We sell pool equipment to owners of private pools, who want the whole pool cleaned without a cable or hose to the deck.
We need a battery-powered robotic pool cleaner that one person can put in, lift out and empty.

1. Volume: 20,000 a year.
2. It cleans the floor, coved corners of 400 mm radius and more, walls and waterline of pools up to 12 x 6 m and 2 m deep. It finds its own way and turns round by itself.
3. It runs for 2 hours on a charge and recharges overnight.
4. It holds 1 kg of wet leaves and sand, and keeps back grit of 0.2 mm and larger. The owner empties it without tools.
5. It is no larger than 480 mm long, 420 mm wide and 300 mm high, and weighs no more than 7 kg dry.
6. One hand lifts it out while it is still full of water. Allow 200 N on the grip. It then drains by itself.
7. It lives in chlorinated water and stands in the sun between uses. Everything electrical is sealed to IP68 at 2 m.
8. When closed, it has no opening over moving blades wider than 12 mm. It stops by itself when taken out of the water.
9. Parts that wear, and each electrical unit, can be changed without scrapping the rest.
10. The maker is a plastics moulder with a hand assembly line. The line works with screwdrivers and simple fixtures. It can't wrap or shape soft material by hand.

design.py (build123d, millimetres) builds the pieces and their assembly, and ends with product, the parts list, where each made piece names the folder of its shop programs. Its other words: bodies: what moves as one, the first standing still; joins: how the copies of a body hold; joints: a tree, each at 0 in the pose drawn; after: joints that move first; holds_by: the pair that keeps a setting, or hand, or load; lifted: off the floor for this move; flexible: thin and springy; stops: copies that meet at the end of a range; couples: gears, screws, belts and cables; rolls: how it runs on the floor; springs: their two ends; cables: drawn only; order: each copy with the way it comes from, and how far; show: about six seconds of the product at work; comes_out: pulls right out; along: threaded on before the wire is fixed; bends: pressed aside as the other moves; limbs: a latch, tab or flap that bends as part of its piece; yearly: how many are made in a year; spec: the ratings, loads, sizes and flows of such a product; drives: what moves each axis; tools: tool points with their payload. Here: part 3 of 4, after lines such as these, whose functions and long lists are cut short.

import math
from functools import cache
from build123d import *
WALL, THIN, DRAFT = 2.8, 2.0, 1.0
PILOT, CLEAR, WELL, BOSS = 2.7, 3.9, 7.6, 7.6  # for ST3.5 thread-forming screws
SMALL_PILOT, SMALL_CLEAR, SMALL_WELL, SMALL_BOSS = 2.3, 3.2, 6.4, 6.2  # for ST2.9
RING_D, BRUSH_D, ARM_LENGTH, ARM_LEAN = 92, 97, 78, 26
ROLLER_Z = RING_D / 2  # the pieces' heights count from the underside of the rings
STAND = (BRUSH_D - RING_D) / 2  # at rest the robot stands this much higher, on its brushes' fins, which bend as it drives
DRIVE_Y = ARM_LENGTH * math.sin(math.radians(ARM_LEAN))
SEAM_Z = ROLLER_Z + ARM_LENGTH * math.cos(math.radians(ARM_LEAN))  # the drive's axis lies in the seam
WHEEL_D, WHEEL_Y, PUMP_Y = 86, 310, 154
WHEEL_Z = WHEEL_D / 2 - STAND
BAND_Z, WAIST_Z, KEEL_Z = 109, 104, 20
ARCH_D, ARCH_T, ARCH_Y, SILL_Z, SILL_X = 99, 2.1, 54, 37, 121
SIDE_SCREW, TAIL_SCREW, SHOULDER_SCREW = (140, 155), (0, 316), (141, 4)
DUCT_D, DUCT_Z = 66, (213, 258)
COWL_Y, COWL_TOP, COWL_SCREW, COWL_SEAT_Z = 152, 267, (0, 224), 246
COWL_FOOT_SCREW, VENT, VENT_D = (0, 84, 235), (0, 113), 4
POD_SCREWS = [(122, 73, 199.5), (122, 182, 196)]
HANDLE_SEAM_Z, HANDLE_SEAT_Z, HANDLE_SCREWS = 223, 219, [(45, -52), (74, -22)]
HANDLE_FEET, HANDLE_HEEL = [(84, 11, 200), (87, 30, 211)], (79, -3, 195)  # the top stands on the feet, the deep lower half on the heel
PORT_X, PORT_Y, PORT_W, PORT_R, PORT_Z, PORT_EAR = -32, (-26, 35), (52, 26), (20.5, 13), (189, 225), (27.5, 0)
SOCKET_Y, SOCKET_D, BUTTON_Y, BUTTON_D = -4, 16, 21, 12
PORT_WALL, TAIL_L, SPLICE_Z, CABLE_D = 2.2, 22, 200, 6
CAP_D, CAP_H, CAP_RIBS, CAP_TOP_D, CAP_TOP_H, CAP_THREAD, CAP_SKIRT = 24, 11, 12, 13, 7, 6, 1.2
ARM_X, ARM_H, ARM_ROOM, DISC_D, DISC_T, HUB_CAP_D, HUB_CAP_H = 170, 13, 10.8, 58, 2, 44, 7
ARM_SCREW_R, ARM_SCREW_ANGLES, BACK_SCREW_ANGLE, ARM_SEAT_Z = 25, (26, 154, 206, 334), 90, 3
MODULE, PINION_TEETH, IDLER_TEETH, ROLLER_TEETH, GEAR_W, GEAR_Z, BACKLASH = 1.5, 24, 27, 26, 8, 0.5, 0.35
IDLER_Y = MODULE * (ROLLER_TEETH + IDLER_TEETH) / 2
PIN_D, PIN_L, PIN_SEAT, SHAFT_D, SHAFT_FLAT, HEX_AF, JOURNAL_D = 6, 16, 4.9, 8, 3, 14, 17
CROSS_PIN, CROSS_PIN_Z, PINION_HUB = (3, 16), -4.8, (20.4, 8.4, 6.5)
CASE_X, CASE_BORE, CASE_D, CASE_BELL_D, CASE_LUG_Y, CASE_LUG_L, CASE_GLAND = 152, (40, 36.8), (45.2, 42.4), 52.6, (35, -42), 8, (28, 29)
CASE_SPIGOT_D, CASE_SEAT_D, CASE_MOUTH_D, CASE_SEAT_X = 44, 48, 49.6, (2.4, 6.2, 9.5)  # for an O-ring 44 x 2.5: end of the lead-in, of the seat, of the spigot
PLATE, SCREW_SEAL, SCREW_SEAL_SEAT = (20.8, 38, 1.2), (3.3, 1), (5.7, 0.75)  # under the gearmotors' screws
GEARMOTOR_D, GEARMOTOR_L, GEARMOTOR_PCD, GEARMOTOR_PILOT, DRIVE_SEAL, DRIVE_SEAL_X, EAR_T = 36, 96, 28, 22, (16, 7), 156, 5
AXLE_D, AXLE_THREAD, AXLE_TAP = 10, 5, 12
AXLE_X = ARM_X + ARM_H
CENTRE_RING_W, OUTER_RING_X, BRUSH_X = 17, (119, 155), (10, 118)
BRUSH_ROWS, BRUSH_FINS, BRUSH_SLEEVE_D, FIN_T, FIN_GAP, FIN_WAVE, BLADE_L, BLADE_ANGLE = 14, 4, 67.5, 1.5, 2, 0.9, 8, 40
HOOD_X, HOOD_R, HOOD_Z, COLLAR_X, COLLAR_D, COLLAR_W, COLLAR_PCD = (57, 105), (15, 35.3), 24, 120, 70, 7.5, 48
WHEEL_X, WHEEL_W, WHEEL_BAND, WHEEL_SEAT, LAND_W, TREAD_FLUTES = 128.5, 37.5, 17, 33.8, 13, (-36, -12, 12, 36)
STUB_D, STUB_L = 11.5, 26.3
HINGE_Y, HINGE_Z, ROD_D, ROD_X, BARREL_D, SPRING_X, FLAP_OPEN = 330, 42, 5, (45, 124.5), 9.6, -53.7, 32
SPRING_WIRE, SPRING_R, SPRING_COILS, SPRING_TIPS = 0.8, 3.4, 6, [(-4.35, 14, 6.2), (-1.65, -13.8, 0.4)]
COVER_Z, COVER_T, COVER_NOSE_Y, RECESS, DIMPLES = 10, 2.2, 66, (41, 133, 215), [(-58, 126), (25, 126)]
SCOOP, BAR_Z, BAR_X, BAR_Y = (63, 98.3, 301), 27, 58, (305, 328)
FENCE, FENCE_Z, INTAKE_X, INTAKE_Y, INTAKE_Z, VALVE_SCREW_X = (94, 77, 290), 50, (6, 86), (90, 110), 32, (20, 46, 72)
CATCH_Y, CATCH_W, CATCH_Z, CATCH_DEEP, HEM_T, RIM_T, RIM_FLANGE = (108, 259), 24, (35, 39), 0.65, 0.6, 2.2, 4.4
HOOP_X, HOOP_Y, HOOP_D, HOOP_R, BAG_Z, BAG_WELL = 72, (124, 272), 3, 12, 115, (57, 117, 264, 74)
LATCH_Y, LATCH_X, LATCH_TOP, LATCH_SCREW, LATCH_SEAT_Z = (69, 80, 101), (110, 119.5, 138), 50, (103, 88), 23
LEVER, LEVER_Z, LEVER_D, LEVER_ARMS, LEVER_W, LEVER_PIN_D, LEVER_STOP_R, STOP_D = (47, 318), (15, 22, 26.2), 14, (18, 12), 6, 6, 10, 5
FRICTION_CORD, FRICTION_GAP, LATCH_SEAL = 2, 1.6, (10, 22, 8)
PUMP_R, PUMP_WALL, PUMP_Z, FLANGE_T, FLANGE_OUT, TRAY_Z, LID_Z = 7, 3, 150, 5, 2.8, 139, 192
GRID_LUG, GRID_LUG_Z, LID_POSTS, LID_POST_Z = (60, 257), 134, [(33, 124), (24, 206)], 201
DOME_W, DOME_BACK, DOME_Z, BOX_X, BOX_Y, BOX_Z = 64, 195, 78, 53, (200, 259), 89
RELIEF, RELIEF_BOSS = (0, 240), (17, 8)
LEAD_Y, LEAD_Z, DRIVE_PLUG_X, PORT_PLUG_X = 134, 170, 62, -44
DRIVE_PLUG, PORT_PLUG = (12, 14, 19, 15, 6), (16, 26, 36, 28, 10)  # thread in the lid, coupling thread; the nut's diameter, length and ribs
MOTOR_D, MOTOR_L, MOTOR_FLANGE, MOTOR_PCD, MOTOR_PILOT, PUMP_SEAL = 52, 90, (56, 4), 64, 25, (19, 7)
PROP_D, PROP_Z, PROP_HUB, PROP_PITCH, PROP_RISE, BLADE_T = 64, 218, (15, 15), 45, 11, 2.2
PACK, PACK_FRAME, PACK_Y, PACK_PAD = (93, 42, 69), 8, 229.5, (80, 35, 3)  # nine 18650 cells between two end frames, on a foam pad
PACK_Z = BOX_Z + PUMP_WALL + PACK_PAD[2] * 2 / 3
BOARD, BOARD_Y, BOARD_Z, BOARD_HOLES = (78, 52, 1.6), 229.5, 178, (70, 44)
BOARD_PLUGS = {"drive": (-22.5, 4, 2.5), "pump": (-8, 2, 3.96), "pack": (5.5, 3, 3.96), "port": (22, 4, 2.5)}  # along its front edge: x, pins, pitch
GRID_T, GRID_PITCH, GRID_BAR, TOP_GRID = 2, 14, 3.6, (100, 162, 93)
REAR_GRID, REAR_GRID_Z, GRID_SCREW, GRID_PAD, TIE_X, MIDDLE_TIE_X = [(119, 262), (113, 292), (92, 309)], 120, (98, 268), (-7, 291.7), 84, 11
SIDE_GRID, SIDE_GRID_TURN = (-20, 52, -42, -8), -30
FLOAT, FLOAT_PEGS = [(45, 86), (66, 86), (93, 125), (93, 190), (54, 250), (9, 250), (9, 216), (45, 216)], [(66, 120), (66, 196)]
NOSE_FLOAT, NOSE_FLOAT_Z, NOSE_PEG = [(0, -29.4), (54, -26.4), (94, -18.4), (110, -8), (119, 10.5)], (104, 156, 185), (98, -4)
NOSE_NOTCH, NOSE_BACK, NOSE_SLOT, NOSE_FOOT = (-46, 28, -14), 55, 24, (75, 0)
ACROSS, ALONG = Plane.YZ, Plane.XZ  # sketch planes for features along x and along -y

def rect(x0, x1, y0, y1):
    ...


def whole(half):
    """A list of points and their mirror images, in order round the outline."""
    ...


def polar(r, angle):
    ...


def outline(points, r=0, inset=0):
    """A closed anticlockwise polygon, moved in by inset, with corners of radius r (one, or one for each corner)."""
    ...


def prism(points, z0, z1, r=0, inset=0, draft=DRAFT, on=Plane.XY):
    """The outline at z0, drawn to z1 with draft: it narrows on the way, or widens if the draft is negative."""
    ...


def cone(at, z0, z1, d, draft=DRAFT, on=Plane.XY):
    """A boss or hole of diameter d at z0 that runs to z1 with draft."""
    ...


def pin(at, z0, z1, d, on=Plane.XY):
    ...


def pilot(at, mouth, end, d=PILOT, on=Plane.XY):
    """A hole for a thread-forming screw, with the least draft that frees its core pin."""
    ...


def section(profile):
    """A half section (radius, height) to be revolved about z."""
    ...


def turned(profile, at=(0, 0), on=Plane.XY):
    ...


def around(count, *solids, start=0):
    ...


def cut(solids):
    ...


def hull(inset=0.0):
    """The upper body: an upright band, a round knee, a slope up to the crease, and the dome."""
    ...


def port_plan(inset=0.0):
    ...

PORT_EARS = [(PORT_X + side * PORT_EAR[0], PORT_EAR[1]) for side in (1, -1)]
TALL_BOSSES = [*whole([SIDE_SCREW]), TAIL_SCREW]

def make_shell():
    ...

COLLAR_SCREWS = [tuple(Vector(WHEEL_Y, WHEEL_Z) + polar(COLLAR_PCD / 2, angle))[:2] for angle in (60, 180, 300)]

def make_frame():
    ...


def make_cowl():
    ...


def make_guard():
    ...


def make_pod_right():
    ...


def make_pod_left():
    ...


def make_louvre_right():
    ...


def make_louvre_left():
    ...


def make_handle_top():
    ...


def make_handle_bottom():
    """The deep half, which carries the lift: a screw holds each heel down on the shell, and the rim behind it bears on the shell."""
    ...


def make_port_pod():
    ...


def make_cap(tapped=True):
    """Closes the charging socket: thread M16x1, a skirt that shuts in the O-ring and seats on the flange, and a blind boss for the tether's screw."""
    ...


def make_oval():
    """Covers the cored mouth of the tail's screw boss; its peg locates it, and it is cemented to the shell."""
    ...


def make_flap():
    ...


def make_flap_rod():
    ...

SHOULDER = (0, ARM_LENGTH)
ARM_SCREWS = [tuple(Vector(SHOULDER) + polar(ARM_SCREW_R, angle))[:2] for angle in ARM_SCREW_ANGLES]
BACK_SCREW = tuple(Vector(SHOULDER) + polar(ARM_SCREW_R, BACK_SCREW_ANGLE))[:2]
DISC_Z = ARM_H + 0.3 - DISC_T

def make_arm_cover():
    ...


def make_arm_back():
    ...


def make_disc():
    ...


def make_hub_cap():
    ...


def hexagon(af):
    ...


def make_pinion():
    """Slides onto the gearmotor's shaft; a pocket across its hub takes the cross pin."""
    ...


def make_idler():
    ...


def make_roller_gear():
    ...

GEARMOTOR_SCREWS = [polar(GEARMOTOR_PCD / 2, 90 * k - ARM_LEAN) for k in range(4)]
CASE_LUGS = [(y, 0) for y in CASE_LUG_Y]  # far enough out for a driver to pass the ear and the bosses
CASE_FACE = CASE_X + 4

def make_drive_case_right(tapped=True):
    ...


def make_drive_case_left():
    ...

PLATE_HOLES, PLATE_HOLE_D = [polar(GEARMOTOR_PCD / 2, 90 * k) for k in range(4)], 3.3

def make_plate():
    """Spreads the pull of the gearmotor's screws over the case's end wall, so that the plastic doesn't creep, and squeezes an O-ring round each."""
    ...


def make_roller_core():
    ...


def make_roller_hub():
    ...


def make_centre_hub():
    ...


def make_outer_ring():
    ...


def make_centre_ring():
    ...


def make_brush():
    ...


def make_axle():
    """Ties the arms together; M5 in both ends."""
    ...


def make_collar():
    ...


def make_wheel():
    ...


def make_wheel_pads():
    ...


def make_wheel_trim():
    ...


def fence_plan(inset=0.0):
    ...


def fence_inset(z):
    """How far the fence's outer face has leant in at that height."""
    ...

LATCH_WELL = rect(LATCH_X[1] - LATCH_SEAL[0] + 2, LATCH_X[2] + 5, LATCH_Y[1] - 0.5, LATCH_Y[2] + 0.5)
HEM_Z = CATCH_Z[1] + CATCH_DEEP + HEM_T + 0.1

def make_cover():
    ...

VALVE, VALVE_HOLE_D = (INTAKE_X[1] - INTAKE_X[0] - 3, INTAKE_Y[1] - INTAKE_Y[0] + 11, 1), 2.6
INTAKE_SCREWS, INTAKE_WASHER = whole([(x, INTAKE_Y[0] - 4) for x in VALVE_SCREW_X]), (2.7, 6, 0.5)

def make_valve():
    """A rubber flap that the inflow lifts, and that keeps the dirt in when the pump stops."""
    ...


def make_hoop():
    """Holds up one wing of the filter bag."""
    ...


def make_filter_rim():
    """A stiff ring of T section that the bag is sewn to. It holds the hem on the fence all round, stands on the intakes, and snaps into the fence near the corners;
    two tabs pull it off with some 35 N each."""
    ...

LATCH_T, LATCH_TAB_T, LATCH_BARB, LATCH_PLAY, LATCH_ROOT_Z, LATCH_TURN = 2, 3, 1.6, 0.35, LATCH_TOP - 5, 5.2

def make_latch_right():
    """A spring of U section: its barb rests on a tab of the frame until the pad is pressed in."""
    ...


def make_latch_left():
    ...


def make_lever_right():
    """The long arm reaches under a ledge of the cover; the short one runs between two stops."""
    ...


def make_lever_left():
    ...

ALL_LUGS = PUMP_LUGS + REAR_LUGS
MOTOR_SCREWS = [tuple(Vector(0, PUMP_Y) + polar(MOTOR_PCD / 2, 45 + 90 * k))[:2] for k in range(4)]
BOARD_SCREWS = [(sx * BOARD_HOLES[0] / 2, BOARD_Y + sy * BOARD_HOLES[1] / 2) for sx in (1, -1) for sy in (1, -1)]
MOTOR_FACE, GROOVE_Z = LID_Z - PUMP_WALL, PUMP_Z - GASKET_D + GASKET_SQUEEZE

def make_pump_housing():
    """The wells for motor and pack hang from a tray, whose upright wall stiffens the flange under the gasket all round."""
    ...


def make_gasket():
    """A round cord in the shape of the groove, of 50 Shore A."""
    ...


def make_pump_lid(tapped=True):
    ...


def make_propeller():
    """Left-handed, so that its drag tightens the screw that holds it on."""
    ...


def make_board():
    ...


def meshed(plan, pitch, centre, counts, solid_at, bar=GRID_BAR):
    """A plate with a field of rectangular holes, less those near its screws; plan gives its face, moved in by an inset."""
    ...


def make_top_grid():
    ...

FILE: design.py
def make_rear_grid():
    high, pillars = GRID_LUG_Z - REAR_GRID_Z, whole([GRID_LUG])
    with BuildPart() as grid:
        solid_at = [*((at, 8) for at in pillars), *((at, 4) for at in whole([GRID_SCREW]))]
        extrude(meshed(lambda inset: Face(outline(whole(REAR_GRID), [3, 15, 15, 15, 15, 3], inset)), (GRID_PITCH, GRID_PITCH), (0, 284.7), (17, 3), solid_at), GRID_T, (0, 0, 1))
        add([*(cone(at, 0, high, WELL + 4.2) for at in pillars), *(cone(at, 0, -7, SMALL_BOSS) for at in whole([GRID_SCREW])), pin(GRID_PAD, 0, GRID_T, 14)])
        cut([*(cone(at, 0, high - THIN, WELL + 0.6) for at in pillars), *(pin(at, 0, high, CLEAR) for at in pillars), *(pilot(at, GRID_T, -8, SMALL_PILOT) for at in whole([GRID_SCREW]))])
    return grid.part


def make_side_grid():
    """Built about its screw, which stands in a tab on its long side; a cable tie passes through two slots."""
    x0, x1, y0, y1 = SIDE_GRID
    slots = [prism(rect(TIE_X - 1.5, TIE_X + 1.5, y, y + 1.4), 0, GRID_T, draft=0).translate((-GRID_SCREW[0], -GRID_SCREW[1], 0)).rotate(Axis.Z, -SIDE_GRID_TURN)
             for y in (REAR_GRID[0][1] - 1.4, REAR_GRID[0][1] + GRID_BAR)]
    with BuildPart() as grid:
        solid_at = [(tuple(slot.center())[:2], 3) for slot in slots]
        extrude(meshed(lambda inset: Face(outline(rect(*SIDE_GRID), 3, inset)), (11.6, 6.3), ((x0 + x1) / 2, (y0 + y1) / 2), (6, 5), solid_at, 2.2), GRID_T, (0, 0, 1))
        add(prism(rect(-14, 6, y1 - 1, 5), 0, GRID_T, [0, 0, 4, 4], draft=0))
        cut([pin((0, 0), 0, GRID_T, SMALL_CLEAR), *slots])
    return grid.part


@cache
def make_float_right():
    low = LID_POST_Z + GRID_T
    with BuildPart() as block:
        add(prism(FLOAT, low, COWL_TOP, 10, draft=2))
        add(hull(WALL + 0.2), mode=Mode.INTERSECT)
        cut([cone(at, low, low + 9, 3.8) for at in FLOAT_PEGS])
    return block.part


def make_float_left():
    with BuildPart() as block:
        add(make_float_right().mirror(Plane.YZ))
    return block.part


def make_nose_float():
    """Fills the nose ahead of the drive unit, with a notch for its lug, and reaches over it with a wing that has a slot for each cable. Two feet stand on the roller's arch."""
    (low, wing, top), (x0, x1, y), back = NOSE_FLOAT_Z, NOSE_NOTCH, NOSE_BACK
    (outer, rear), front = NOSE_FLOAT[-1], [(-x, y) for x, y in NOSE_FLOAT[:0:-1]] + NOSE_FLOAT
    notch = [(x1, rear), (x1, y), (x0, y), (x0, rear)]
    slots = [(CASE_GLAND[0] - NOSE_SLOT / 2, DRIVE_Y - NOSE_SLOT / 2), (x0, y)]
    wings = [(outer, back), *(p for x, end in slots for p in ((x + NOSE_SLOT, back), (x + NOSE_SLOT, end), (x, end), (x, back))), (-outer, back)]
    with BuildPart() as block:
        add([prism(front + notch, wing, low, 3), prism(front + wings, wing, top, 3)])
        add([cone(at, low + 1, ROLLER_Z + ARCH_D / 2 + ARCH_T, 14, 3) for at in whole([NOSE_FOOT])])
        cut([cone(at, top, top - 11, 3.7) for at in whole([NOSE_PEG])])
    return block.part


def plain(profile, *holes):
    with BuildPart() as part:
        revolve(section(profile), Axis.Z)
        if holes:
            cut(holes)
    return part.part


def recess(top, size):
    """A cross recess."""
    blade = prism([(-size / 2, top + 0.1), (-size / 6, top - size / 2), (size / 6, top - size / 2), (size / 2, top + 0.1)], -size / 10, size / 10, draft=0, on=ALONG)
    return blade, blade.rotate(Axis.Z, 90)


def make_tapping(d, length):
    head, high = {2.2: (4.2, 1.8), 2.9: (5.5, 2.4), 3.5: (6.6, 2.9), 4.2: (8, 3.5)}[d]
    return plain([(0, -length), (0.1 * d, -length), (d / 2, 0.8 * d - length), (d / 2, 0), (head / 2, 0), (head / 2, 0.55 * high), (0.34 * head, high), (0, high)], *recess(high, 0.55 * head))


def make_machine_screw(d, length):
    head, high = {3: (5.6, 2.4), 4: (8, 3.1), 5: (9.5, 3.7)}[d]
    return plain([(0, -length), (0.38 * d, -length), (d / 2, 0.12 * d - length), (d / 2, 0), (head / 2, 0), (head / 2, 0.45 * high), (0.3 * head, high), (0, high)], *recess(high, 0.55 * head))


def make_disc_screw():
    return plain([(0, -10), (0.6, -10), (2, -8), (2, -2), (5, -0.03), (5, 0), (0, 0)], *recess(0, 6))


def make_washer(bore, outside, thick):
    return plain([(bore / 2, 0), (outside / 2, 0), (outside / 2, thick), (bore / 2, thick)])


def make_lip_seal(outside, wide):
    r = outside / 2
    return plain([(SHAFT_D / 2 + 1, 0), (r - 0.4, 0), (r, 0.6), (r, wide), (r - 1.3, wide), (r - 1.5, 1.5), (SHAFT_D / 2 + 1.6, 1.5), (SHAFT_D / 2 + 1.4, wide - 1.5), (SHAFT_D / 2, wide - 2), (SHAFT_D / 2, 1.2)])


def make_o_ring(bore, cord):
    with BuildPart() as o_ring:
        Torus((bore + cord) / 2, cord / 2)
    return o_ring.part


def make_dowel(d, length):
    r, edge = d / 2, d / 10
    return plain([(0, 0), (r - edge, 0), (r, edge), (r, length - edge), (r - edge, length), (0, length)])


def make_nut(d, af, high):
    with BuildPart() as nut:
        add(prism(hexagon(af), 0, high, draft=0))
        cut(pin((0, 0), 0, high, d))
    return nut.part


def make_motor_case(d, length, pilot_d, screws, hole, gearhead=0, flange=None):
    """A motor's can, with the mounting face at z = 0 and two solder tags at the back."""
    r = d / 2
    waist = [(r, -gearhead), (r - 0.5, -gearhead), (r - 0.5, -gearhead - 2), (r - 0.1, -gearhead - 2)] if gearhead else [(r, -8), (r - 0.4, -8), (r - 0.4, 8 - length), (r, 8 - length)]
    with BuildPart() as case:
        revolve(section([(0, -12), (SHAFT_D / 2 + 0.05, -12), (SHAFT_D / 2 + 0.05, 1.9), (pilot_d / 2 - 0.5, 1.9), (pilot_d / 2, 1.4), (pilot_d / 2, 0), (r - 0.5, 0), (r, -0.5), *waist, (waist[-1][0], 1 - length), (r - 1, -length), (6, -length), (6, -length - 4), (0, -length - 4)]), Axis.Z)
        add(around(2, prism(rect(r - 7.4, r - 6.8, -2, 2), -length, -length - 6, draft=0)))
        if flange:
            add(prism(rect(*[-flange[0] / 2, flange[0] / 2] * 2), 0, -flange[1], 5, draft=0) - pin((0, 0), 0, -flange[1], pilot_d))
        cut([pin(at, -8, 0, hole) for at in screws])
    return case.part


def shaft(end):
    """A motor's shaft, with a long lead-in for the lips of its seal."""
    return plain([(0, -11.9), (SHAFT_D / 2, -11.9), (SHAFT_D / 2, end - 1.5), (SHAFT_D / 2 - 0.55, end), (0, end)])


def make_pump_shaft(flat_from, end):
    with BuildPart() as part:
        add(shaft(end))
        cut([pin((0, 0), end - 11, end, 4), prism(rect(SHAFT_FLAT, SHAFT_D, -SHAFT_D, SHAFT_D), flat_from, end, draft=0)])
    return part.part


def make_gearmotor_shaft(hole_at, end):
    r, hole = SHAFT_D / 2, CROSS_PIN[0] / 2
    with BuildPart() as part:
        add(shaft(end))
        cut(turned([(0, -r), (hole + 0.6, -r), (hole, 0.6 - r), (hole, r - 0.6), (hole + 0.6, r), (0, r)], (0, hole_at), ACROSS))  # countersunk at both ends
    return part.part


def make_pack():
    """Nine cells, three in series and three in parallel: a row of five and a row of four between two rigid end frames, with the protection board beside them."""
    long, wide, high = PACK
    with BuildPart() as pack:
        add([pin((18.4 * (k - 2), 9.6 - wide / 2), 0, high, 18.8) for k in range(5)] + [pin((18.4 * (k - 1.5), 25.6 - wide / 2), 0, high, 18.8) for k in range(4)])
        add([prism(rect(-36, 36, 9 - wide / 2, wide / 2 - 1), 0, high, 2, draft=0), *(prism(rect(-long / 2, long / 2, -wide / 2, wide / 2), z, z + PACK_FRAME, 3, draft=0) for z in (0, high - PACK_FRAME))])
    return pack.part


def make_pad(size):
    with BuildPart() as pad:
        Box(*size, align=(Align.CENTER, Align.CENTER, Align.MIN))
    return pad.part


def ribbed_nut(inside, foot, d, nut, ribs):
    """A ribbed nut from foot up, and a ringed sleeve against kinks; inside is the rest of the section."""
    rings = [p for k in range(4) for p in ((5.2 - 0.3 * k, nut + 7 + 3 * k), (5.2 - 0.3 * k, nut + 9 + 3 * k), (4, nut + 9 + 3 * k), (4, nut + 10 + 3 * k))]
    with BuildPart() as fitting:
        revolve(section([*inside, (d / 2 - 1.2, foot), (d / 2 - 1.2, nut - 2), (d / 2 - 3, nut), (d / 3, nut), (d / 3, nut + 7), *rings, (CABLE_D / 2 + 0.1, nut + 19)]), Axis.Z)
        add(around(ribs, prism(rect(d / 2 - 1.5, d / 2, -1.2, 1.2), foot + 1, nut - 3, draft=0)))
    return fitting.part


def make_gland():
    return ribbed_nut([(CABLE_D / 2 + 0.1, -7), (6, -7), (6, 0)], 0, 19, 15, 6)


def make_bulkhead(thread, coupling, d, nut, ribs):
    """A panel socket: thread along -z, a flange with its face seal, and the coupling thread round a keyed well."""
    well = coupling / 2 - 2
    with BuildPart() as socket:
        revolve(section([(0, -7), (thread / 2, -7), (thread / 2, 0), (d / 2 - 1.2, 0), (d / 2 - 1.2, 2), (coupling / 2, 2), (coupling / 2, nut - 4), (well, nut - 4), (well, 4), (0, 4)]), Axis.Z)
        add(prism(rect(well - 1, well + 1, -0.75, 0.75), 4, nut - 5, draft=0))
    return socket.part


def make_plug(thread, coupling, d, nut, ribs):
    """Moulded onto its cable; the coupling nut draws it into the socket."""
    nose = coupling / 2 - 2.1
    with BuildPart() as plug:
        add(ribbed_nut([(CABLE_D / 2 + 0.1, nut), (0, nut), (0, 4.2), (nose - 0.5, 4.2), (nose, 4.7), (nose, nut - 4), (coupling / 2, nut - 4), (coupling / 2, 2.4)], 2.4, d, nut, ribs))
        cut(prism(rect(nose - 1.1, nose + 0.05, -0.9, 0.9), 4, nut - 4.5, draft=0))
    return plug.part


def make_relief_valve():
    with BuildPart() as valve:
        add([pin((0, 0), -7, 0, 12), prism(hexagon(16), 0, 3, draft=0), turned([(0, 3), (7.5, 3), (7.5, 5.4), (6.5, 6), (0, 6)])])
        cut(pin((0, 0), -7, 1, 6))
    return valve.part


def make_socket():
    r = SOCKET_D / 2
    with BuildPart() as socket:
        revolve(section([(0, -TAIL_L), (6, -TAIL_L), (6, -9), (r, -9), (r, 0), (r + 3.2, 0), (r + 3.2, 2), (r, 2), (r, 3.2 + CAP_THREAD - 0.5), (5.5, 3.2 + CAP_THREAD - 0.5), (5.5, -4), (0, -4)]), Axis.Z)
        add([pin((x, 0), -4, 5, 1.6) for x in (-2.5, 2.5)])
    return socket.part


def make_button():
    r = BUTTON_D / 2
    return plain([(0, -TAIL_L), (5, -TAIL_L), (5, -9), (r, -9), (r, 0), (r + 1.2, 0), (r + 1, 1.8), (4.5, 1.8), (4.4, 3.8), (0, 4.3)])


def make_potting():
    """Resin that fills the port pod over the tails of socket and switch, their splices and the end of the cable's jacket."""
    (low, top), socket, button = PORT_Z, (PORT_X, SOCKET_Y), (PORT_X, BUTTON_Y)
    with BuildPart() as resin:
        add(prism(z0=low, z1=top - WALL, **port_plan(PORT_WALL)))
        split(bisect_by=Plane.XY.offset(low + 1))
        for at, d, tail, af, high in ((socket, SOCKET_D, 12, 20, 4), (button, BUTTON_D, 10, 15, 3)):
            cut([pin(at, top - TAIL_L, top, tail), pin(at, top - 9, top, d), Pos(*at) * prism(hexagon(af), top - WALL - high, top, draft=0)])
        cut([pin(socket, low, top - TAIL_L, CABLE_D), prism(rect(PORT_X - 1.8, PORT_X + 1.8, SOCKET_Y, BUTTON_Y + 1.5), SPLICE_Z - 3.5, top - TAIL_L, draft=0)])
    return resin.part


def make_bag():
    """Mesh that fills the body up to the grids, with a well for the pump unit; its hem lies between the fence and the rim."""
    x, y0, y1, floor = BAG_WELL
    with BuildPart() as bag:
        for skin_t, mode in ((HEM_T, Mode.ADD), (0, Mode.SUBTRACT)):
            top = BAG_Z - HEM_T + skin_t
            rows = [*((z, fence_inset(z)) for z in (HEM_Z, FENCE_Z + 1)), (top - 6, 3), (top, 8)]
            outer = Solid.make_loft([Pos(Z=z) * outline(**fence_plan(by - skin_t)) for z, by in rows], ruled=True)
            add(outer - prism(rect(-x, x, y0, y1), floor - HEM_T + skin_t, BAG_Z + 1, 10, skin_t - HEM_T, -3), mode=mode)
    return bag.part


def make_tie():
    with BuildPart() as tie:
        add([prism(rect(-1.1, 4.7, -1.1, 2 * GRID_T + 1.1), -1.25, 1.25, 1.2, draft=0, on=ACROSS), prism(rect(-2.2, 2.2, -0.4, 4), -4, -0.6, draft=0)])
        cut(prism(rect(0, GRID_BAR, 0, 2 * GRID_T), -3, 3, draft=0, on=ACROSS))
    return tie.part


def make_spring():
    """Close coils about z, with one leg on the flap and one on the frame."""
    r, t = SPRING_R, SPRING_WIRE
    with BuildPart() as spring:
        revolve(section([(r - t / 2, 0), (r + t / 2, 0), (r + t / 2, SPRING_COILS * t), (r - t / 2, SPRING_COILS * t)]), Axis.Z)
        for z, tip, root in (((SPRING_COILS - 0.5) * t, SPRING_TIPS[0], 20), (0.5 * t, SPRING_TIPS[1], -20)):
            start = Vector(*polar(r, root), z)
            add(Solid.make_cylinder(t / 2 - 0.02, (Vector(tip) - start).length, Plane(start, z_dir=Vector(tip) - start)))
    return spring.part


# Places
def place(x=0.0, y=0.0, z=0.0):
    return Pos(x, y, z + STAND)


def outward(side, x, y=0.0, z=ROLLER_Z, spin=0.0):
    """The frame of a piece on the right (1) or left (-1): its z points outward, its y up the arm."""
    c, s = polar(1, ARM_LEAN)
    return place() * Location(Plane((side * x, y, z), x_dir=(0, side * c, -side * s), z_dir=(side, 0, 0))) * Rot(Z=spin)


def on_arm(side, at, z):
    return outward(side, ARM_X) * Pos(*at, z)


def on_drive(side, x, at=(0, 0)):
    return outward(side, x, DRIVE_Y + at[0], SEAM_Z + at[1])


def on_wheel(side, x, at=(WHEEL_Y, WHEEL_Z), turn=0.0):
    return place() * Location(Plane((side * x, *at), x_dir=(0, 1, 0), z_dir=(side, 0, 0))) * Rot(Z=turn)


def from_above(at, z):
    return place(*at[:2], z)


def from_below(at, z):
    return place(*at[:2], z) * Rot(X=180)


SIDES = (-1, 1)  # copy 1 is on the left, copy 2 on the right
WHEEL_TURN = {-1: 172, 1: 0}
PROP_TOP, CAP_Z, PINION_END = PROP_Z + PROP_HUB[1], PORT_Z[1] + 2 + CAP_SKIRT, ARM_X + GEAR_Z + 2

if __name__ == "__main__":
    arm_cover, arm_back, disc, hub_cap, dowel = make_arm_cover(), make_arm_back(), make_disc(), make_hub_cap(), make_dowel(PIN_D, PIN_L)
    pinion, idler, roller_gear = make_pinion(), make_idler(), make_roller_gear()
    core, hub, brush, outer_ring = make_roller_core(), make_roller_hub(), make_brush(), make_outer_ring()
    collar, wheel, pads, trim = make_collar(), make_wheel(), make_wheel_pads(), make_wheel_trim()
    valve, hoop, side_grid, tie, flap_rod = make_valve(), make_hoop(), make_side_grid(), make_tie(), make_flap_rod()
    gearmotor = make_motor_case(GEARMOTOR_D, GEARMOTOR_L, GEARMOTOR_PILOT, PLATE_HOLES, 3, gearhead=38)
    gearmotor_shaft, cross_pin = make_gearmotor_shaft(ARM_X + GEAR_Z + CROSS_PIN_Z - CASE_X, PINION_END - CASE_X), make_dowel(*CROSS_PIN)
    pump_motor = make_motor_case(MOTOR_D, MOTOR_L, MOTOR_PILOT, [polar(MOTOR_PCD / 2, 45 + 90 * k) for k in range(4)], CLEAR, flange=MOTOR_FLANGE)
    pump_shaft = make_pump_shaft(PROP_Z - MOTOR_FACE, PROP_TOP - MOTOR_FACE)
    drive_seal, plate, screw_seal, latch_seal = make_lip_seal(*DRIVE_SEAL), make_plate(), make_o_ring(*SCREW_SEAL), make_pad(LATCH_SEAL)
    screw, long_screw, heel_screw = make_tapping(3.5, 13), make_tapping(3.5, 16), make_tapping(3.5, 22)
    small_screw, arm_screw, wheel_screw, disc_screw = make_tapping(2.9, 9.5), make_tapping(2.9, 16), make_tapping(4.2, 13), make_disc_screw()
    m3, m4, m5, m3_seal = make_machine_screw(3, 12), make_machine_screw(4, 10), make_machine_screw(5, 12), make_washer(3.6, 7.5, 1)
    wide_washer, lever_washer, friction_ring = make_washer(5.3, 15, 1.2), make_washer(3.2, 9, 0.8), make_o_ring(LEVER_PIN_D, FRICTION_CORD)
    intake_washer, intake_screw = make_washer(*INTAKE_WASHER), make_tapping(2.2, 6.5)
    home, drive, pump = place(), place(0, DRIVE_Y, SEAM_Z), (0, PUMP_Y)

    assembly = Compound(children=[
        home * make_frame(),  # Frame-1
        home * make_shell(),  # Shell-1
        home * make_cowl(),  # Cowl-1
        from_above(pump, DUCT_Z[1]) * make_guard(),  # Outlet guard-1
        home * make_pod_left(),  # Left pod-1
        home * make_pod_right(),  # Right pod-1
        home * make_louvre_left(),  # Left louvre-1
        home * make_louvre_right(),  # Right louvre-1
        home * make_handle_top(),  # Handle top-1
        home * make_handle_bottom(),  # Handle bottom-1
        home * make_oval(),  # Oval insert-1
        home * make_port_pod(),  # Port pod-1
        place(PORT_X, SOCKET_Y, PORT_Z[1]) * make_socket(),  # Charging socket-1
        place(PORT_X, SOCKET_Y, PORT_Z[1] - WALL - 4) * make_nut(SOCKET_D, 20, 4),  # Socket nut-1
        place(PORT_X, SOCKET_Y, CAP_Z - CAP_SKIRT / 2) * make_o_ring(SOCKET_D, 1.5),  # Cap seal-1
        place(PORT_X, SOCKET_Y, CAP_Z) * make_cap(),  # Charging cap-1
        place(PORT_X, SOCKET_Y, CAP_Z + CAP_H + CAP_TOP_H) * make_tapping(2.2, 6.5),  # Tether screw-1
        place(PORT_X, BUTTON_Y, PORT_Z[1]) * make_button(),  # Power switch-1
        place(PORT_X, BUTTON_Y, PORT_Z[1] - WALL - 3) * make_nut(BUTTON_D, 15, 3),  # Switch nut-1
        home * make_potting(),  # Port potting-1
        home * make_flap(),  # Drain flap-1
        *[on_wheel(s, 0, (HINGE_Y, HINGE_Z)) * flap_rod for s in SIDES],  # Flap rod
        on_wheel(1, SPRING_X - 2, (HINGE_Y, HINGE_Z)) * make_spring(),  # Flap spring-1

        drive * make_drive_case_left(),  # Left drive case-1
        drive * make_drive_case_right(),  # Right drive case-1
        on_drive(1, sum(CASE_SEAT_X[:2]) / 2) * make_o_ring(CASE_SPIGOT_D, 2.5),  # Case seal-1
        *[on_drive(s, CASE_X) * gearmotor for s in SIDES],  # Gearmotor
        *[on_drive(s, CASE_X) * gearmotor_shaft for s in SIDES],  # Gearmotor shaft
        *[on_drive(s, DRIVE_SEAL_X) * drive_seal for s in SIDES],  # Drive seal
        *[on_arm(s, SHOULDER, GEAR_Z + CROSS_PIN_Z) * Rot(Y=90) * Pos(Z=-CROSS_PIN[1] / 2) * cross_pin for s in SIDES],  # Cross pin
        *[on_drive(s, CASE_FACE - SCREW_SEAL_SEAT[1] / 2, at) * screw_seal for s in SIDES for at in GEARMOTOR_SCREWS],  # Screw seal
        *[on_drive(s, CASE_FACE) * plate for s in SIDES],  # Gearmotor plate
        *[on_drive(s, CASE_FACE + PLATE[2], at) * m3_seal for s in SIDES for at in GEARMOTOR_SCREWS],  # Gearmotor washer
        *[on_drive(s, CASE_FACE + PLATE[2] + 1, at) * m3 for s in SIDES for at in GEARMOTOR_SCREWS],  # Gearmotor screw
        *[on_drive(1, CASE_LUG_L, at) * long_screw for at in CASE_LUGS],  # Case screw
        place(CASE_GLAND[0], DRIVE_Y, SEAM_Z + CASE_GLAND[1]) * make_gland(),  # Cable gland-1
        *[on_arm(s, (0, 0), 0) * arm_back for s in SIDES],  # Arm back

        *[on_arm(s, BACK_SCREW, 0) * small_screw for s in SIDES],  # Back screw
        *[on_arm(s, (0, 0), 0) * arm_cover for s in SIDES],  # Arm cover
        *[on_arm(s, (0, IDLER_Y), -PIN_SEAT) * dowel for s in SIDES],  # Idler pin
        *[on_arm(s, SHOULDER, GEAR_Z) * pinion for s in SIDES],  # Pinion
        *[on_arm(s, (0, IDLER_Y), GEAR_Z) * idler for s in SIDES],  # Idler
        *[on_arm(s, (0, 0), GEAR_Z) * roller_gear for s in SIDES],  # Roller gear
        *[on_arm(s, at, ARM_SEAT_Z) * arm_screw for s in SIDES for at in ARM_SCREWS],  # Arm screw
        *[on_arm(s, SHOULDER, DISC_Z) * disc for s in SIDES],  # Arm disc
        *[on_arm(s, SHOULDER, DISC_Z + DISC_T) * Rot(Z=20) * disc_screw for s in SIDES],  # Disc screw
        *[on_arm(s, (0, 0), ARM_H) * wide_washer for s in SIDES],  # Axle washer
        *[on_arm(s, (0, 0), ARM_H + 1.2) * m5 for s in SIDES],  # Axle screw
        *[on_arm(s, (0, 0), ARM_H) * hub_cap for s in SIDES],  # Hub cap

        outward(1, 0) * make_axle(),  # Axle-1
        outward(1, 0) * make_centre_hub(),  # Centre hub-1
        outward(1, -CENTRE_RING_W / 2) * make_centre_ring(),  # Centre ring-1
        *[outward(s, 0) * core for s in SIDES],  # Roller core
        *[outward(s, 0) * hub for s in SIDES],  # Roller hub
        *[outward(s, 0, spin=(s > 0) * 180 / BRUSH_ROWS) * brush for s in SIDES],  # Brush
        *[outward(s, OUTER_RING_X[0]) * outer_ring for s in SIDES],  # Outer ring

        *[on_wheel(s, COLLAR_X) * collar for s in SIDES],  # Collar
        *[on_wheel(s, COLLAR_X + COLLAR_W, at) * screw for s in SIDES for at in COLLAR_SCREWS],  # Collar screw
        *[on_wheel(s, WHEEL_X, turn=WHEEL_TURN[s]) * wheel for s in SIDES],  # Wheel
        *[on_wheel(s, WHEEL_X + STUB_L) * wide_washer for s in SIDES],  # Wheel washer
        *[on_wheel(s, WHEEL_X + STUB_L + 1.2) * wheel_screw for s in SIDES],  # Wheel screw
        *[on_wheel(s, WHEEL_X + WHEEL_SEAT, turn=WHEEL_TURN[s]) * pads for s in SIDES],  # Wheel face
        *[on_wheel(s, WHEEL_X + WHEEL_SEAT, turn=WHEEL_TURN[s]) * trim for s in SIDES],  # Wheel trim

        home * make_pump_lid(),  # Pump lid-1
        home * make_pump_housing(),  # Pump housing-1
        place(z=(GROOVE_Z + PUMP_Z) / 2) * make_gasket(),  # Gasket-1
        from_above(pump, MOTOR_FACE) * pump_motor,  # Pump motor-1
        from_above(pump, MOTOR_FACE) * pump_shaft,  # Pump shaft-1
        from_above(pump, LID_Z + 1) * make_lip_seal(*PUMP_SEAL),  # Pump seal-1
        *[from_below(at, MOTOR_FACE - MOTOR_FLANGE[1]) * screw for at in MOTOR_SCREWS],  # Motor screw
        from_above(RELIEF, LID_Z) * make_relief_valve(),  # Relief valve-1
        from_above(pump, PROP_Z) * make_propeller(),  # Propeller-1
        from_above(pump, PROP_TOP) * make_washer(4.3, 12, 1),  # Propeller washer-1
        from_above(pump, PROP_TOP + 1) * m4,  # Propeller screw-1
        place(0, PACK_Y, BOX_Z + PUMP_WALL) * make_pad(PACK_PAD),  # Pack pad-1
        place(0, PACK_Y, PACK_Z) * make_pack(),  # Battery pack-1
        place(0, BOARD_Y, BOARD_Z + BOARD[2]) * Rot(Y=180) * make_board(),  # Main board-1
        *[from_below(at, BOARD_Z) * small_screw for at in BOARD_SCREWS],  # Board screw
        on_wheel(1, DRIVE_PLUG_X, (LEAD_Y, LEAD_Z)) * make_bulkhead(*DRIVE_PLUG),  # Drive socket-1
        on_wheel(1, DRIVE_PLUG_X, (LEAD_Y, LEAD_Z)) * make_plug(*DRIVE_PLUG),  # Drive plug-1
        on_wheel(-1, -PORT_PLUG_X, (LEAD_Y, LEAD_Z)) * make_bulkhead(*PORT_PLUG),  # Port socket-1
        on_wheel(-1, -PORT_PLUG_X, (LEAD_Y, LEAD_Z)) * make_plug(*PORT_PLUG),  # Port plug-1
        *[from_below(at, PUMP_Z - FLANGE_T) * long_screw for at in ALL_LUGS],  # Housing screw
        *[from_below(at, GRID_LUG_Z - THIN) * screw for at in whole([GRID_LUG])],  # Pillar screw
        place(z=LID_POST_Z) * make_top_grid(),  # Top grid-1
        home * make_float_left(),  # Left float-1
        home * make_float_right(),  # Right float-1
        home * make_nose_float(),  # Nose float-1
        place(z=REAR_GRID_Z) * make_rear_grid(),  # Rear grid-1
        place(-GRID_SCREW[0], GRID_SCREW[1], REAR_GRID_Z + 2 * GRID_T) * Rot(Y=180) * Rot(Z=SIDE_GRID_TURN) * side_grid,  # Side grid-1
        place(*GRID_SCREW, REAR_GRID_Z + GRID_T) * Rot(Z=SIDE_GRID_TURN) * side_grid,  # Side grid-2
        *[from_above(at, REAR_GRID_Z + 2 * GRID_T) * small_screw for at in whole([GRID_SCREW])],  # Grid screw
        *[place(x, REAR_GRID[0][1], REAR_GRID_Z) * tie for x in (-TIE_X, TIE_X, MIDDLE_TIE_X)],  # Cable tie

        home * make_cover(),  # Bottom cover-1
        *[place(s * sum(INTAKE_X) / 2, INTAKE_Y[0] - 8.6 + VALVE[1] / 2, INTAKE_Z) * valve for s in SIDES],  # Intake flap
        *[from_above(at, INTAKE_Z + VALVE[2]) * intake_washer for at in INTAKE_SCREWS],  # Intake washer
        *[from_above(at, INTAKE_Z + VALVE[2] + INTAKE_WASHER[2]) * intake_screw for at in INTAKE_SCREWS],  # Intake screw
        *[place(s * HOOP_X, sum(HOOP_Y) / 2) * Rot(Z=90) * hoop for s in SIDES],  # Filter hoop
        home * make_filter_rim(),  # Filter rim-1
        home * make_bag(),  # Filter bag-1
        home * make_latch_left(),  # Left latch-1
        home * make_latch_right(),  # Right latch-1
        *[from_above(at, LATCH_SEAT_Z + LATCH_TAB_T) * small_screw for at in whole([LATCH_SCREW])],  # Latch screw
        *[place(s * (LATCH_WELL[0][0] + LATCH_SEAL[0] / 2), sum(LATCH_Y[1:]) / 2, COVER_Z + COVER_T) * latch_seal for s in SIDES],  # Latch seal
        place(-LEVER[0], LEVER[1]) * make_lever_left(),  # Left lever-1
        place(*LEVER) * make_lever_right(),  # Right lever-1
        *[place(s * LEVER[0], LEVER[1], BAR_Z - FRICTION_GAP / 2) * friction_ring for s in SIDES],  # Friction ring
        *[place(s * LEVER[0], LEVER[1], LEVER_Z[0] + 3) * lever_washer for s in SIDES],  # Lever washer
        *[from_below(at, LEVER_Z[0] + 3) * small_screw for at in whole([LEVER])],  # Lever screw

        *[from_below(at, SEAM_Z - WALL) * long_screw for at in TALL_BOSSES],  # Body screw
        *[from_below(at, SEAM_Z - WALL - EAR_T / 2) * long_screw for at in whole([SHOULDER_SCREW])],  # Body screw
        *[from_below(at, at[2] - WALL) * screw for at in whole(POD_SCREWS)],  # Pod screw
        *[from_below(at, at[2] - WALL) * screw for at in whole(HANDLE_FEET)],  # Handle screw
        *[from_below(at, at[2] - WALL) * heel_screw for at in whole([HANDLE_HEEL])],  # Heel screw
        *[from_below(at, HANDLE_SEAT_Z - THIN) * small_screw for at in whole(HANDLE_SCREWS)],  # Grip screw
        *[from_below(at, PORT_Z[0]) * screw for at in PORT_EARS],  # Port screw
        *[from_above(at, LID_POST_Z + GRID_T + WALL) * screw for at in whole(LID_POSTS)],  # Pump screw
        from_above(COWL_SCREW, COWL_SEAT_Z + THIN) * screw,  # Cowl screw-1
        from_below(COWL_FOOT_SCREW, COWL_FOOT_SCREW[2] - WALL) * screw,  # Cowl screw-2
    ])


# The product
def made(folder, material, finish, **more):
    return {"folder": folder, "material": material, "finish": finish, **more}


def stainless(name, **more):
    return {"bought": name, "material": "stainless steel 316", "finish": "stainless steel", **more}


def rubber(name, **more):
    return {"bought": name, "material": "rubber NBR", "finish": "black rubber", **more}


def thread(male, d, pitch, z0, z1, at=(0, 0)):
    return {"male": male, "d": d, "pitch": pitch, "from": [*at, z0], "to": [*at, z1]}


def copies(name, first, last=None):
    return [f"{name}-{k}" for k in range(first, (last or first) + 1)]


def put(names, way=None, travel=30, **more):
    return {"put": [names] if isinstance(names, str) else names, **({"from": way, "travel": travel} if way else {}), **more}


def point(x, y, z):
    return [x, y, z + STAND]


def hinge(name, at, axis, on="frame", **more):
    return {"name": name, "type": "hinge", "on": on, "moves": name, "at": point(*at), "axis": axis, **more}


def cable(d, finish, *points, bodies=None):
    ways = [list((Vector(b) - Vector(a)).normalized()) for a, b in zip([points[0], *points], [*points[1:], points[-1]])]
    return {"d": d, "finish": finish, "through": [[body, point(*p), way] for body, p, way in zip(bodies or ["frame"] * len(points), points, ways)]}


def at_plug(name, k):
    """A wire's way out of pin k of a plug on the board, forward and a little below it."""
    x, pins, pitch = BOARD_PLUGS[name]
    x, y = -x - pitch * (k - (pins - 1) / 2), BOARD_Y - BOARD[1] / 2
    return [(x, y + 10, BOARD_Z - 1), (x, y + 2, BOARD_Z - 4), (x, y - 6, BOARD_Z - 5)]


RED, BLACK, GREY, BLUE, CREAM, WHITE = "#d80f1e plastic", "#1b1b1e plastic", "#4d535a plastic", "#0a8ae6 plastic", "#e4ddc4 plastic", "white plastic"
X, Y, Z, UP, DOWN = [1, 0, 0], [0, 1, 0], [0, 0, 1], [0, 0, 1], [0, 0, -1]
HANDS = [(1, "left", [-1, 0, 0], [1, 0, 0]), (2, "right", [1, 0, 0], [-1, 0, 0])]  # copy, name, outward, inward
GEARMOTOR = "brushed DC motor 36 mm with 100:1 gearhead, 12 V 10 W, 52 rpm, 1.2 N m, pilot 22, 4 x M3 on 28, ball bearings, stainless shaft 8 mm with cross hole"
PUMP_MOTOR = "brushed DC motor 52 mm, 12 V 40 W, 2600 rpm, 0.11 N m, with thermal cut-out 90 C, flange 56 with pilot 25 and 4 holes on 64, two ball bearings 608, stainless shaft 8 mm"
IDLER_AT = [0, *(IDLER_Y * v for v in polar(1, ARM_LEAN)[::-1])]
IDLER_AT[2] += ROLLER_Z
ACROSS_ARM = [0, *polar(1, -ARM_LEAN)]
PLUGS = [("Drive", DRIVE_PLUG, 5), ("Port", PORT_PLUG, 10)]  # and their amperes
CORES = [(1, 1), (-1, 1), (-1, -1), (1, -1)]  # the four cores of a cable, in steps of 1 mm
WIRES = ["red plastic", "black plastic", "yellow plastic", "blue plastic"]
GLAND_AT, TAG_X, TAG_Z = Vector(CASE_GLAND[0], DRIVE_Y, SEAM_Z + CASE_GLAND[1]), CASE_X - GEARMOTOR_L - 5, MOTOR_FACE - MOTOR_L - 5
GEARMOTOR_TAGS = [(side * TAG_X, DRIVE_Y + way * (GEARMOTOR_D / 2 - 7.1) * polar(1, ARM_LEAN)[0], SEAM_Z - way * (GEARMOTOR_D / 2 - 7.1) * polar(1, ARM_LEAN)[1]) for side in SIDES for way in (1, -1)]

product = {
    "name": "Cordless robotic pool cleaner",
    "yearly": 20000,
    "pieces": {
        "Frame": made("frame", "ASA", BLACK),
        "Shell": made("shell", "ASA", RED),
        "Cowl": made("cowl", "ASA", BLACK),
        "Outlet guard": made("guard", "ASA", BLUE),
        "Left pod": made("pod_left", "ASA", "#2a2a2e plastic"),
        "Right pod": made("pod_right", "ASA", "#2a2a2e plastic"),
        "Left louvre": made("louvre_left", "ASA", BLUE),
        "Right louvre": made("louvre_right", "ASA", BLUE),
        "Handle top": made("handle_top", "ASA", BLACK),
        "Handle bottom": made("handle_bottom", "ASA", BLACK),
        "Oval insert": made("oval", "ASA", BLACK),
        "Port pod": made("port_pod", "ASA", BLACK),
        "Charging cap": made("cap", "PP", "#52cdd8 plastic", threads=[thread(False, SOCKET_D, 1, 0, CAP_THREAD)]),
        "Drain flap": made("flap", "ASA", BLACK),
        "Flap rod": {"folder": "flap_rod", "material": "stainless steel 316", "finish": "stainless steel"},
        "Left drive case": made("drive_case_left", "ABS", BLACK),
        "Right drive case": made("drive_case_right", "ABS", BLACK, threads=[thread(False, 12, 1.5, CASE_GLAND[1], CASE_BORE[0] / 2, (CASE_GLAND[0], 0))]),
        "Gearmotor plate": {"folder": "plate", "material": "stainless steel 316", "finish": "stainless steel"},
        "Arm back": made("arm_back", "ASA", GREY),
        "Arm cover": made("arm_cover", "ASA", GREY),
        "Arm disc": made("disc", "ASA", "#2a2a2e plastic"),
        "Hub cap": made("hub_cap", "acetal (POM)", GREY),
        "Pinion": made("pinion", "acetal (POM)", WHITE),
        "Idler": made("idler", "acetal (POM)", WHITE),
        "Roller gear": made("roller_gear", "acetal (POM)", WHITE),
        "Axle": {"folder": "axle", "material": "stainless steel 316", "finish": "stainless steel", "threads": [thread(False, AXLE_THREAD, 0.8, s * AXLE_X, s * (AXLE_X - AXLE_TAP)) for s in SIDES]},
        "Roller core": made("roller_core", "acetal (POM)", BLACK),
        "Roller hub": made("roller_hub", "acetal (POM)", BLACK),
        "Centre hub": made("centre_hub", "acetal (POM)", BLACK),
        "Brush": made("brush", "TPE", "black rubber"),
        "Outer ring": made("outer_ring", "foam", "#aaa3a5 plastic"),
        "Centre ring": made("centre_ring", "foam", "#aaa3a5 plastic"),
        "Collar": made("collar", "ASA", BLUE),
        "Wheel": made("wheel", "PP", "#232326 plastic"),
        "Wheel face": made("wheel_pads", "PP", "#2a2a2e plastic"),
        "Wheel trim": made("wheel_trim", "ASA", BLUE),
        "Pump lid": made("pump_lid", "ABS", CREAM, threads=[thread(False, 12, 1.5, LID_Z, LID_Z - RELIEF_BOSS[1], RELIEF), *(
            {"male": False, "d": d, "pitch": 1.5, "from": [x, LEAD_Y, LEAD_Z], "to": [x - math.copysign(7.5, x), LEAD_Y, LEAD_Z]} for d, x in ((DRIVE_PLUG[0], DRIVE_PLUG_X), (PORT_PLUG[0], PORT_PLUG_X)))]),
        "Pump housing": made("pump_housing", "ABS", CREAM),
        "Gasket": {"folder": "gasket", "material": "silicone", "finish": "#c8553a plastic"},
        "Propeller": made("propeller", "PP-GF30", CREAM),
        "Main board": {"folder": "board", "material": "FR4", "finish": "green plastic"},
        "Top grid": made("top_grid", "PP", BLACK),
        "Rear grid": made("rear_grid", "PP", BLACK),
        "Side grid": made("side_grid", "PP", BLACK),
        "Nose float": made("nose_float", "foam", WHITE),  # the three floats are closed-cell foam of 60 g/l
        "Left float": made("float_left", "foam", WHITE),
        "Right float": made("float_right", "foam", WHITE),
        "Bottom cover": made("cover", "ABS", "#5c6168 plastic"),
        "Intake flap": {"folder": "valve", "material": "rubber EPDM", "finish": "black rubber"},
        "Filter hoop": {"folder": "hoop", "material": "stainless steel 316", "finish": "stainless steel"},
        "Filter rim": made("filter_rim", "PP", WHITE),
        "Left latch": made("latch_left", "acetal (POM)", RED),
        "Right latch": made("latch_right", "acetal (POM)", RED),
        "Left lever": made("lever_left", "acetal (POM)", RED),
        "Right lever": made("lever_right", "acetal (POM)", RED),

        "Gearmotor": {"bought": GEARMOTOR, "finish": "zinc steel", "grams": 350, "threads": [thread(False, 3, 0.5, 0, -8, polar(GEARMOTOR_PCD / 2, 90 * k)) for k in range(4)]},
        "Gearmotor shaft": {"bought": GEARMOTOR, "material": "stainless steel 316", "finish": "stainless steel", "grams": 15},
        "Pump motor": {"bought": PUMP_MOTOR, "finish": "zinc steel", "grams": 640},
        "Pump shaft": {"bought": PUMP_MOTOR, "material": "stainless steel 316", "finish": "stainless steel", "grams": 25, "threads": [thread(False, 4, 0.7, PROP_TOP - MOTOR_FACE, PROP_TOP - 11 - MOTOR_FACE)]},
        "Battery pack": {"bought": "lithium-ion battery pack 3S3P of 18650 cells, 10.8 V 10.5 Ah, 20 A, in end frames, with protection board, balancer, thermistor and a lead of 170 mm", "finish": "#2d62c4 plastic", "grams": 470},
        "Charging socket": {"bought": "charging socket M16x1, 2 poles, IP68, 24 V 3 A, solder tails", "material": "PA6", "finish": BLACK, "grams": 9, "threads": [thread(True, SOCKET_D, 1, -9, 0), thread(True, SOCKET_D, 1, 2, 2.7 + CAP_THREAD)]},
        "Socket nut": {"bought": "panel nut M16x1", "material": "PA6", "finish": BLACK, "threads": [thread(False, SOCKET_D, 1, 0, 4)]},
        "Power switch": {"bought": "latching push switch M12x0.75, IP68, 24 V 2 A, solder tails", "material": "PA6", "finish": BLACK, "grams": 7, "threads": [thread(True, BUTTON_D, 0.75, -9, 0)]},
        "Switch nut": {"bought": "panel nut M12x0.75", "material": "PA6", "finish": BLACK, "threads": [thread(False, BUTTON_D, 0.75, 0, 3)]},
        "Cable gland": {"bought": "cable gland M12x1.5 with bend guard and face seal, IP68", "material": "PA6", "finish": BLACK, "threads": [thread(True, 12, 1.5, 0, -7)]},
        **{f"{name} socket": {"bought": f"bulkhead socket M{d}x1.5 with face seal and pigtail, keyed, 4 poles, IP68, {amps} A", "material": "PA6", "finish": BLACK,
                              "threads": [thread(True, d, 1.5, 0, -7), thread(True, coupling, 1, 2, nut - 4)]} for name, (d, coupling, _, nut, _), amps in PLUGS},
        **{f"{name} plug": {"bought": f"moulded cable plug with coupling nut M{coupling}x1, keyed, 4 poles, IP68, {amps} A", "material": "PA6", "finish": BLACK,
                            "threads": [thread(False, coupling, 1, 2.4, nut - 4)]} for name, (_, coupling, _, nut, _), amps in PLUGS},
        "Relief valve": {"bought": "pressure relief valve M12x1.5 with face seal, opens at 0.3 bar, IP68", "material": "PA6", "finish": BLACK, "threads": [thread(True, 12, 1.5, 0, -7)]},  # its hole is also the port for the leak test
        "Port potting": {"bought": "two-part polyurethane potting resin", "material": "resin", "finish": BLACK},
        "Filter bag": {"bought": "filter bag of polyester mesh, 150 um, 3 litres, sewn by its supplier to rims that the maker sends", "material": "fabric", "finish": WHITE, "grams": 25},
        "Pack pad": {"bought": "self-adhesive foam pad 80x35x3", "material": "foam", "finish": "black rubber"},
        "Latch seal": {"bought": "self-adhesive EPDM sponge pad 22x8x10", "material": "foam", "finish": "black rubber"},
        "Cable tie": {"bought": "cable tie 2.5 mm", "material": "PA6", "finish": BLACK, "flexible": True},
        "Flap spring": {"bought": "torsion spring, wire 0.8, 6 coils of 6.8 mm, 50 degrees preload", "material": "stainless spring steel 301", "finish": "stainless steel", "flexible": True},
        "Drive seal": rubber("twin-lip shaft seal 8x16x7, stainless spring"),
        "Pump seal": rubber("twin-lip shaft seal 8x19x7, stainless spring"),
        "Case seal": rubber("ORING 44x2.5"),
        "Screw seal": rubber("ORING 3.3x1"),
        "Cap seal": rubber("ORING 16x1.5"),
        "Idler pin": stainless("ISO2338 6x16"),
        "Cross pin": stainless("ISO2338 3x16"),
        "Friction ring": rubber("ORING 6x2"),
        "Propeller washer": stainless("DIN9021 M4 wide washer"),  # clamped on the end of the shaft
        "Lever washer": stainless("DIN9021 M3 wide washer"),
        "Intake washer": stainless("ISO7089 M2.5 washer"),
        **{f"{name} washer": stainless("DIN9021 M5 wide washer") for name in ("Wheel", "Axle")},
        "Gearmotor washer": stainless("bonded sealing washer M3, 3.6x7.5x1"),
        "Gearmotor screw": stainless("ISO7045 M3x12"),  # all three kinds of machine screw have a locking patch on the thread
        "Propeller screw": stainless("ISO7045 M4x10"),
        "Axle screw": stainless("ISO7045 M5x12"),
        "Disc screw": stainless("countersunk thread-forming screw 4x10, wide head", finish="blackened steel", threads=[thread(True, 4, -1.8, -2, -10)]),
        **{f"{name} screw": stainless("TAPPING 2.2x6.5") for name in ("Tether", "Intake")},
        "Wheel screw": stainless("TAPPING 4.2x13"),
        "Heel screw": stainless("TAPPING 3.5x22"),
        "Arm screw": stainless("TAPPING 2.9x16"),
        **{f"{name} screw": stainless("TAPPING 2.9x9.5") for name in ("Board", "Grid", "Latch", "Lever", "Grip", "Back")},
        **{f"{name} screw": stainless("TAPPING 3.5x13") for name in ("Motor", "Pillar", "Collar", "Pod", "Handle", "Port", "Pump", "Cowl")},
        **{f"{name} screw": stainless("TAPPING 3.5x16") for name in ("Housing", "Body", "Case")},
    },
    "bodies": {
        "frame": ["Frame-1"],
        **{f"{hand} roller": [f"{name}-{k}" for name in ("Roller core", "Roller hub", "Roller gear", "Brush", "Outer ring")] for k, hand, *_ in HANDS},
        **{f"{hand} idler": [f"Idler-{k}"] for k, hand, *_ in HANDS},
        **{f"{hand} pinion": [f"Pinion-{k}", f"Gearmotor shaft-{k}", f"Cross pin-{k}"] for k, hand, *_ in HANDS},
        **{f"{hand} wheel": [f"Wheel-{k}", f"Wheel face-{k}", f"Wheel trim-{k}"] for k, hand, *_ in HANDS},
        "centre ring": ["Centre hub-1", "Centre ring-1"],
        "pump": ["Pump shaft-1", "Propeller-1", "Propeller washer-1", "Propeller screw-1"],
        "drain flap": ["Drain flap-1"],
        "left lever": ["Left lever-1"],
        "right lever": ["Right lever-1"],
        "cap": ["Charging cap-1", "Tether screw-1"],
        "cover": ["Bottom cover-1", "Left latch-1", "Right latch-1", "Filter bag-1", "Filter rim-1", *copies("Latch seal", 1, 2), *copies("Latch screw", 1, 2), *copies("Intake flap", 1, 2), *copies("Intake washer", 1, 6), *copies("Intake screw", 1, 6), *copies("Filter hoop", 1, 2)],
    },
    "joins": [
        ["Left louvre-1", "Left pod-1", "glue"], ["Right louvre-1", "Right pod-1", "glue"], ["Oval insert-1", "Shell-1", "glue"], ["Pack pad-1", "Pump housing-1", "glue"],
        ["Pump seal-1", "Pump lid-1", "press"], ["Case seal-1", "Left drive case-1", "press"], ["Centre ring-1", "Centre hub-1", "press"], ["Nose float-1", "Shell-1", "press"],
        ["Port potting-1", "Port pod-1", "glue"], ["Filter bag-1", "Filter rim-1", "sew"], ["Filter rim-1", "Bottom cover-1", "snap"],
        *[[name, "Rear grid-1", "tie"] for name in copies("Cable tie", 1, 3)],  # the outer ties also take the side grids; the middle one holds nothing
        *[join for k, hand, *_ in HANDS for join in (
            [f"Drive seal-{k}", f"{hand.title()} drive case-1", "press"], [f"Cross pin-{k}", f"Gearmotor shaft-{k}", "press"],
            [f"Hub cap-{k}", f"Arm cover-{k}", "snap"], [f"Wheel trim-{k}", f"Wheel-{k}", "snap"],
            [f"Brush-{k}", f"Roller core-{k}", "press"], [f"Outer ring-{k}", f"Roller core-{k}", "press"],  # stretched over the core's ribs
            [f"Latch seal-{k}", "Bottom cover-1", "glue"],
            [f"Roller hub-{k}", f"Roller core-{k}", "press"], [f"Roller gear-{k}", f"Roller hub-{k}", "press"],  # push fits only: keys and a hexagon drive, and the arm shuts them in
            [f"Filter hoop-{k}", "Bottom cover-1", "press"])],  # a push fit only: the hoop's legs are sprung against their sockets, and the bag holds it down
    ],
    "joints": [
        *[joint for k, hand, out, _ in HANDS for joint in (
            hinge(f"{hand} roller", [out[0] * 80, 0, ROLLER_Z], X),
            hinge(f"{hand} idler", [out[0] * (ARM_X + 4), *IDLER_AT[1:]], X),
            hinge(f"{hand} pinion", [out[0] * ARM_X, DRIVE_Y, SEAM_Z], X),
            hinge(f"{hand} wheel", [out[0] * (WHEEL_X + 12), WHEEL_Y, WHEEL_Z], X),
            hinge(f"{hand} lever", [out[0] * LEVER[0], LEVER[1], LEVER_Z[1]], [0, 0, -out[0]], range=[0, 90], holds_by=[f"Friction ring-{k}", f"{hand.title()} lever-1"]))],
        hinge("centre ring", [0, 0, ROLLER_Z], X),
        hinge("pump", [0, PUMP_Y, LID_Z], UP),  # turning this way, the propeller drives the water up
        hinge("drain flap", [0, HINGE_Y, HINGE_Z], [-1, 0, 0], range=[0, FLAP_OPEN]),
        {"name": "cap", "type": "screw", "on": "frame", "moves": "cap", "at": point(PORT_X, SOCKET_Y, CAP_Z), "axis": Z, "pitch": 1, "range": [0, 360 * CAP_THREAD], "comes_out": True},
        {"name": "cover", "type": "slide", "on": "frame", "moves": "cover", "at": point(0, PUMP_Y, KEEL_Z), "axis": DOWN, "range": [0, BAG_Z], "comes_out": True, "lifted": True,
         "after": {"left lever": 90, "right lever": 90, "left latch": LATCH_TURN, "right latch": LATCH_TURN}, "holds_by": ["Left latch-1", "Frame-1"]},
    ],
    "limbs": [{"name": f"{hand} latch", "of": f"{hand.title()} latch-1", "at": point(out[0] * (LATCH_X[1] + LATCH_T / 2), LATCH_Y[1], LATCH_ROOT_Z), "axis": [0, out[0], 0], "range": [0, LATCH_TURN],
               "box": [[min(out[0] * x for x in (LATCH_X[0] + 6, LATCH_X[2] + 1)), LATCH_Y[0] - 1, 0], [max(out[0] * x for x in (LATCH_X[0] + 6, LATCH_X[2] + 1)), LATCH_Y[2] + 1, LATCH_ROOT_Z]]} for _, hand, out, _ in HANDS],
    "stops": [
        *[{"joint": f"{hand} lever", "at": at, "between": [f"{hand.title()} lever-1", "Frame-1"]} for _, hand, *_ in HANDS for at in (0, 90)],
        *[{"joint": "drain flap", "at": at, "between": ["Drain flap-1", "Frame-1"]} for at in (0, FLAP_OPEN)],
        {"joint": "cover", "at": 0, "between": ["Bottom cover-1", "Frame-1"]},
    ],
    "couples": [couple for k, hand, *_ in HANDS for couple in (
        {"follows": f"{hand} idler", "drive": f"{hand} roller", "ratio": -ROLLER_TEETH / IDLER_TEETH, "between": [f"Idler-{k}", f"Roller gear-{k}"]},
        {"follows": f"{hand} pinion", "drive": f"{hand} idler", "ratio": -IDLER_TEETH / PINION_TEETH, "between": [f"Pinion-{k}", f"Idler-{k}"]})],

    "springs": [{"copy": "Flap spring-1", **{end: [body, list((on_wheel(1, SPRING_X - 2, (HINGE_Y, HINGE_Z)) * Pos(tip)).position)] for end, body, tip in zip(("to", "from"), ("drain flap", "frame"), SPRING_TIPS)}}],
    "bends": [[f"Latch seal-{k}", f"{hand} latch"] for k, hand, *_ in HANDS],
    "rolls": {"along": [0, -1, 0], "wheels": [["left roller", "Brush-1"], ["right roller", "Brush-2"], ["left wheel", "Wheel-1"], ["right wheel", "Wheel-2"]]},
    "drives": [
        *[{"joint": f"{hand} roller", "by": [f"Gearmotor-{k}", f"Gearmotor shaft-{k}"], "rated": 1.1, "peak": 2.3, "speed": 260, "brake": False} for k, hand, *_ in HANDS],
        {"joint": "pump", "by": ["Pump motor-1", "Pump shaft-1"], "rated": 0.11, "peak": 0.3, "speed": 14000, "brake": False},
    ],
    "tools": [{"on": "Bottom cover-1", "at": point(0, (FENCE[1] + FENCE[2]) / 2, FENCE_Z), "payload_kg": 1}],
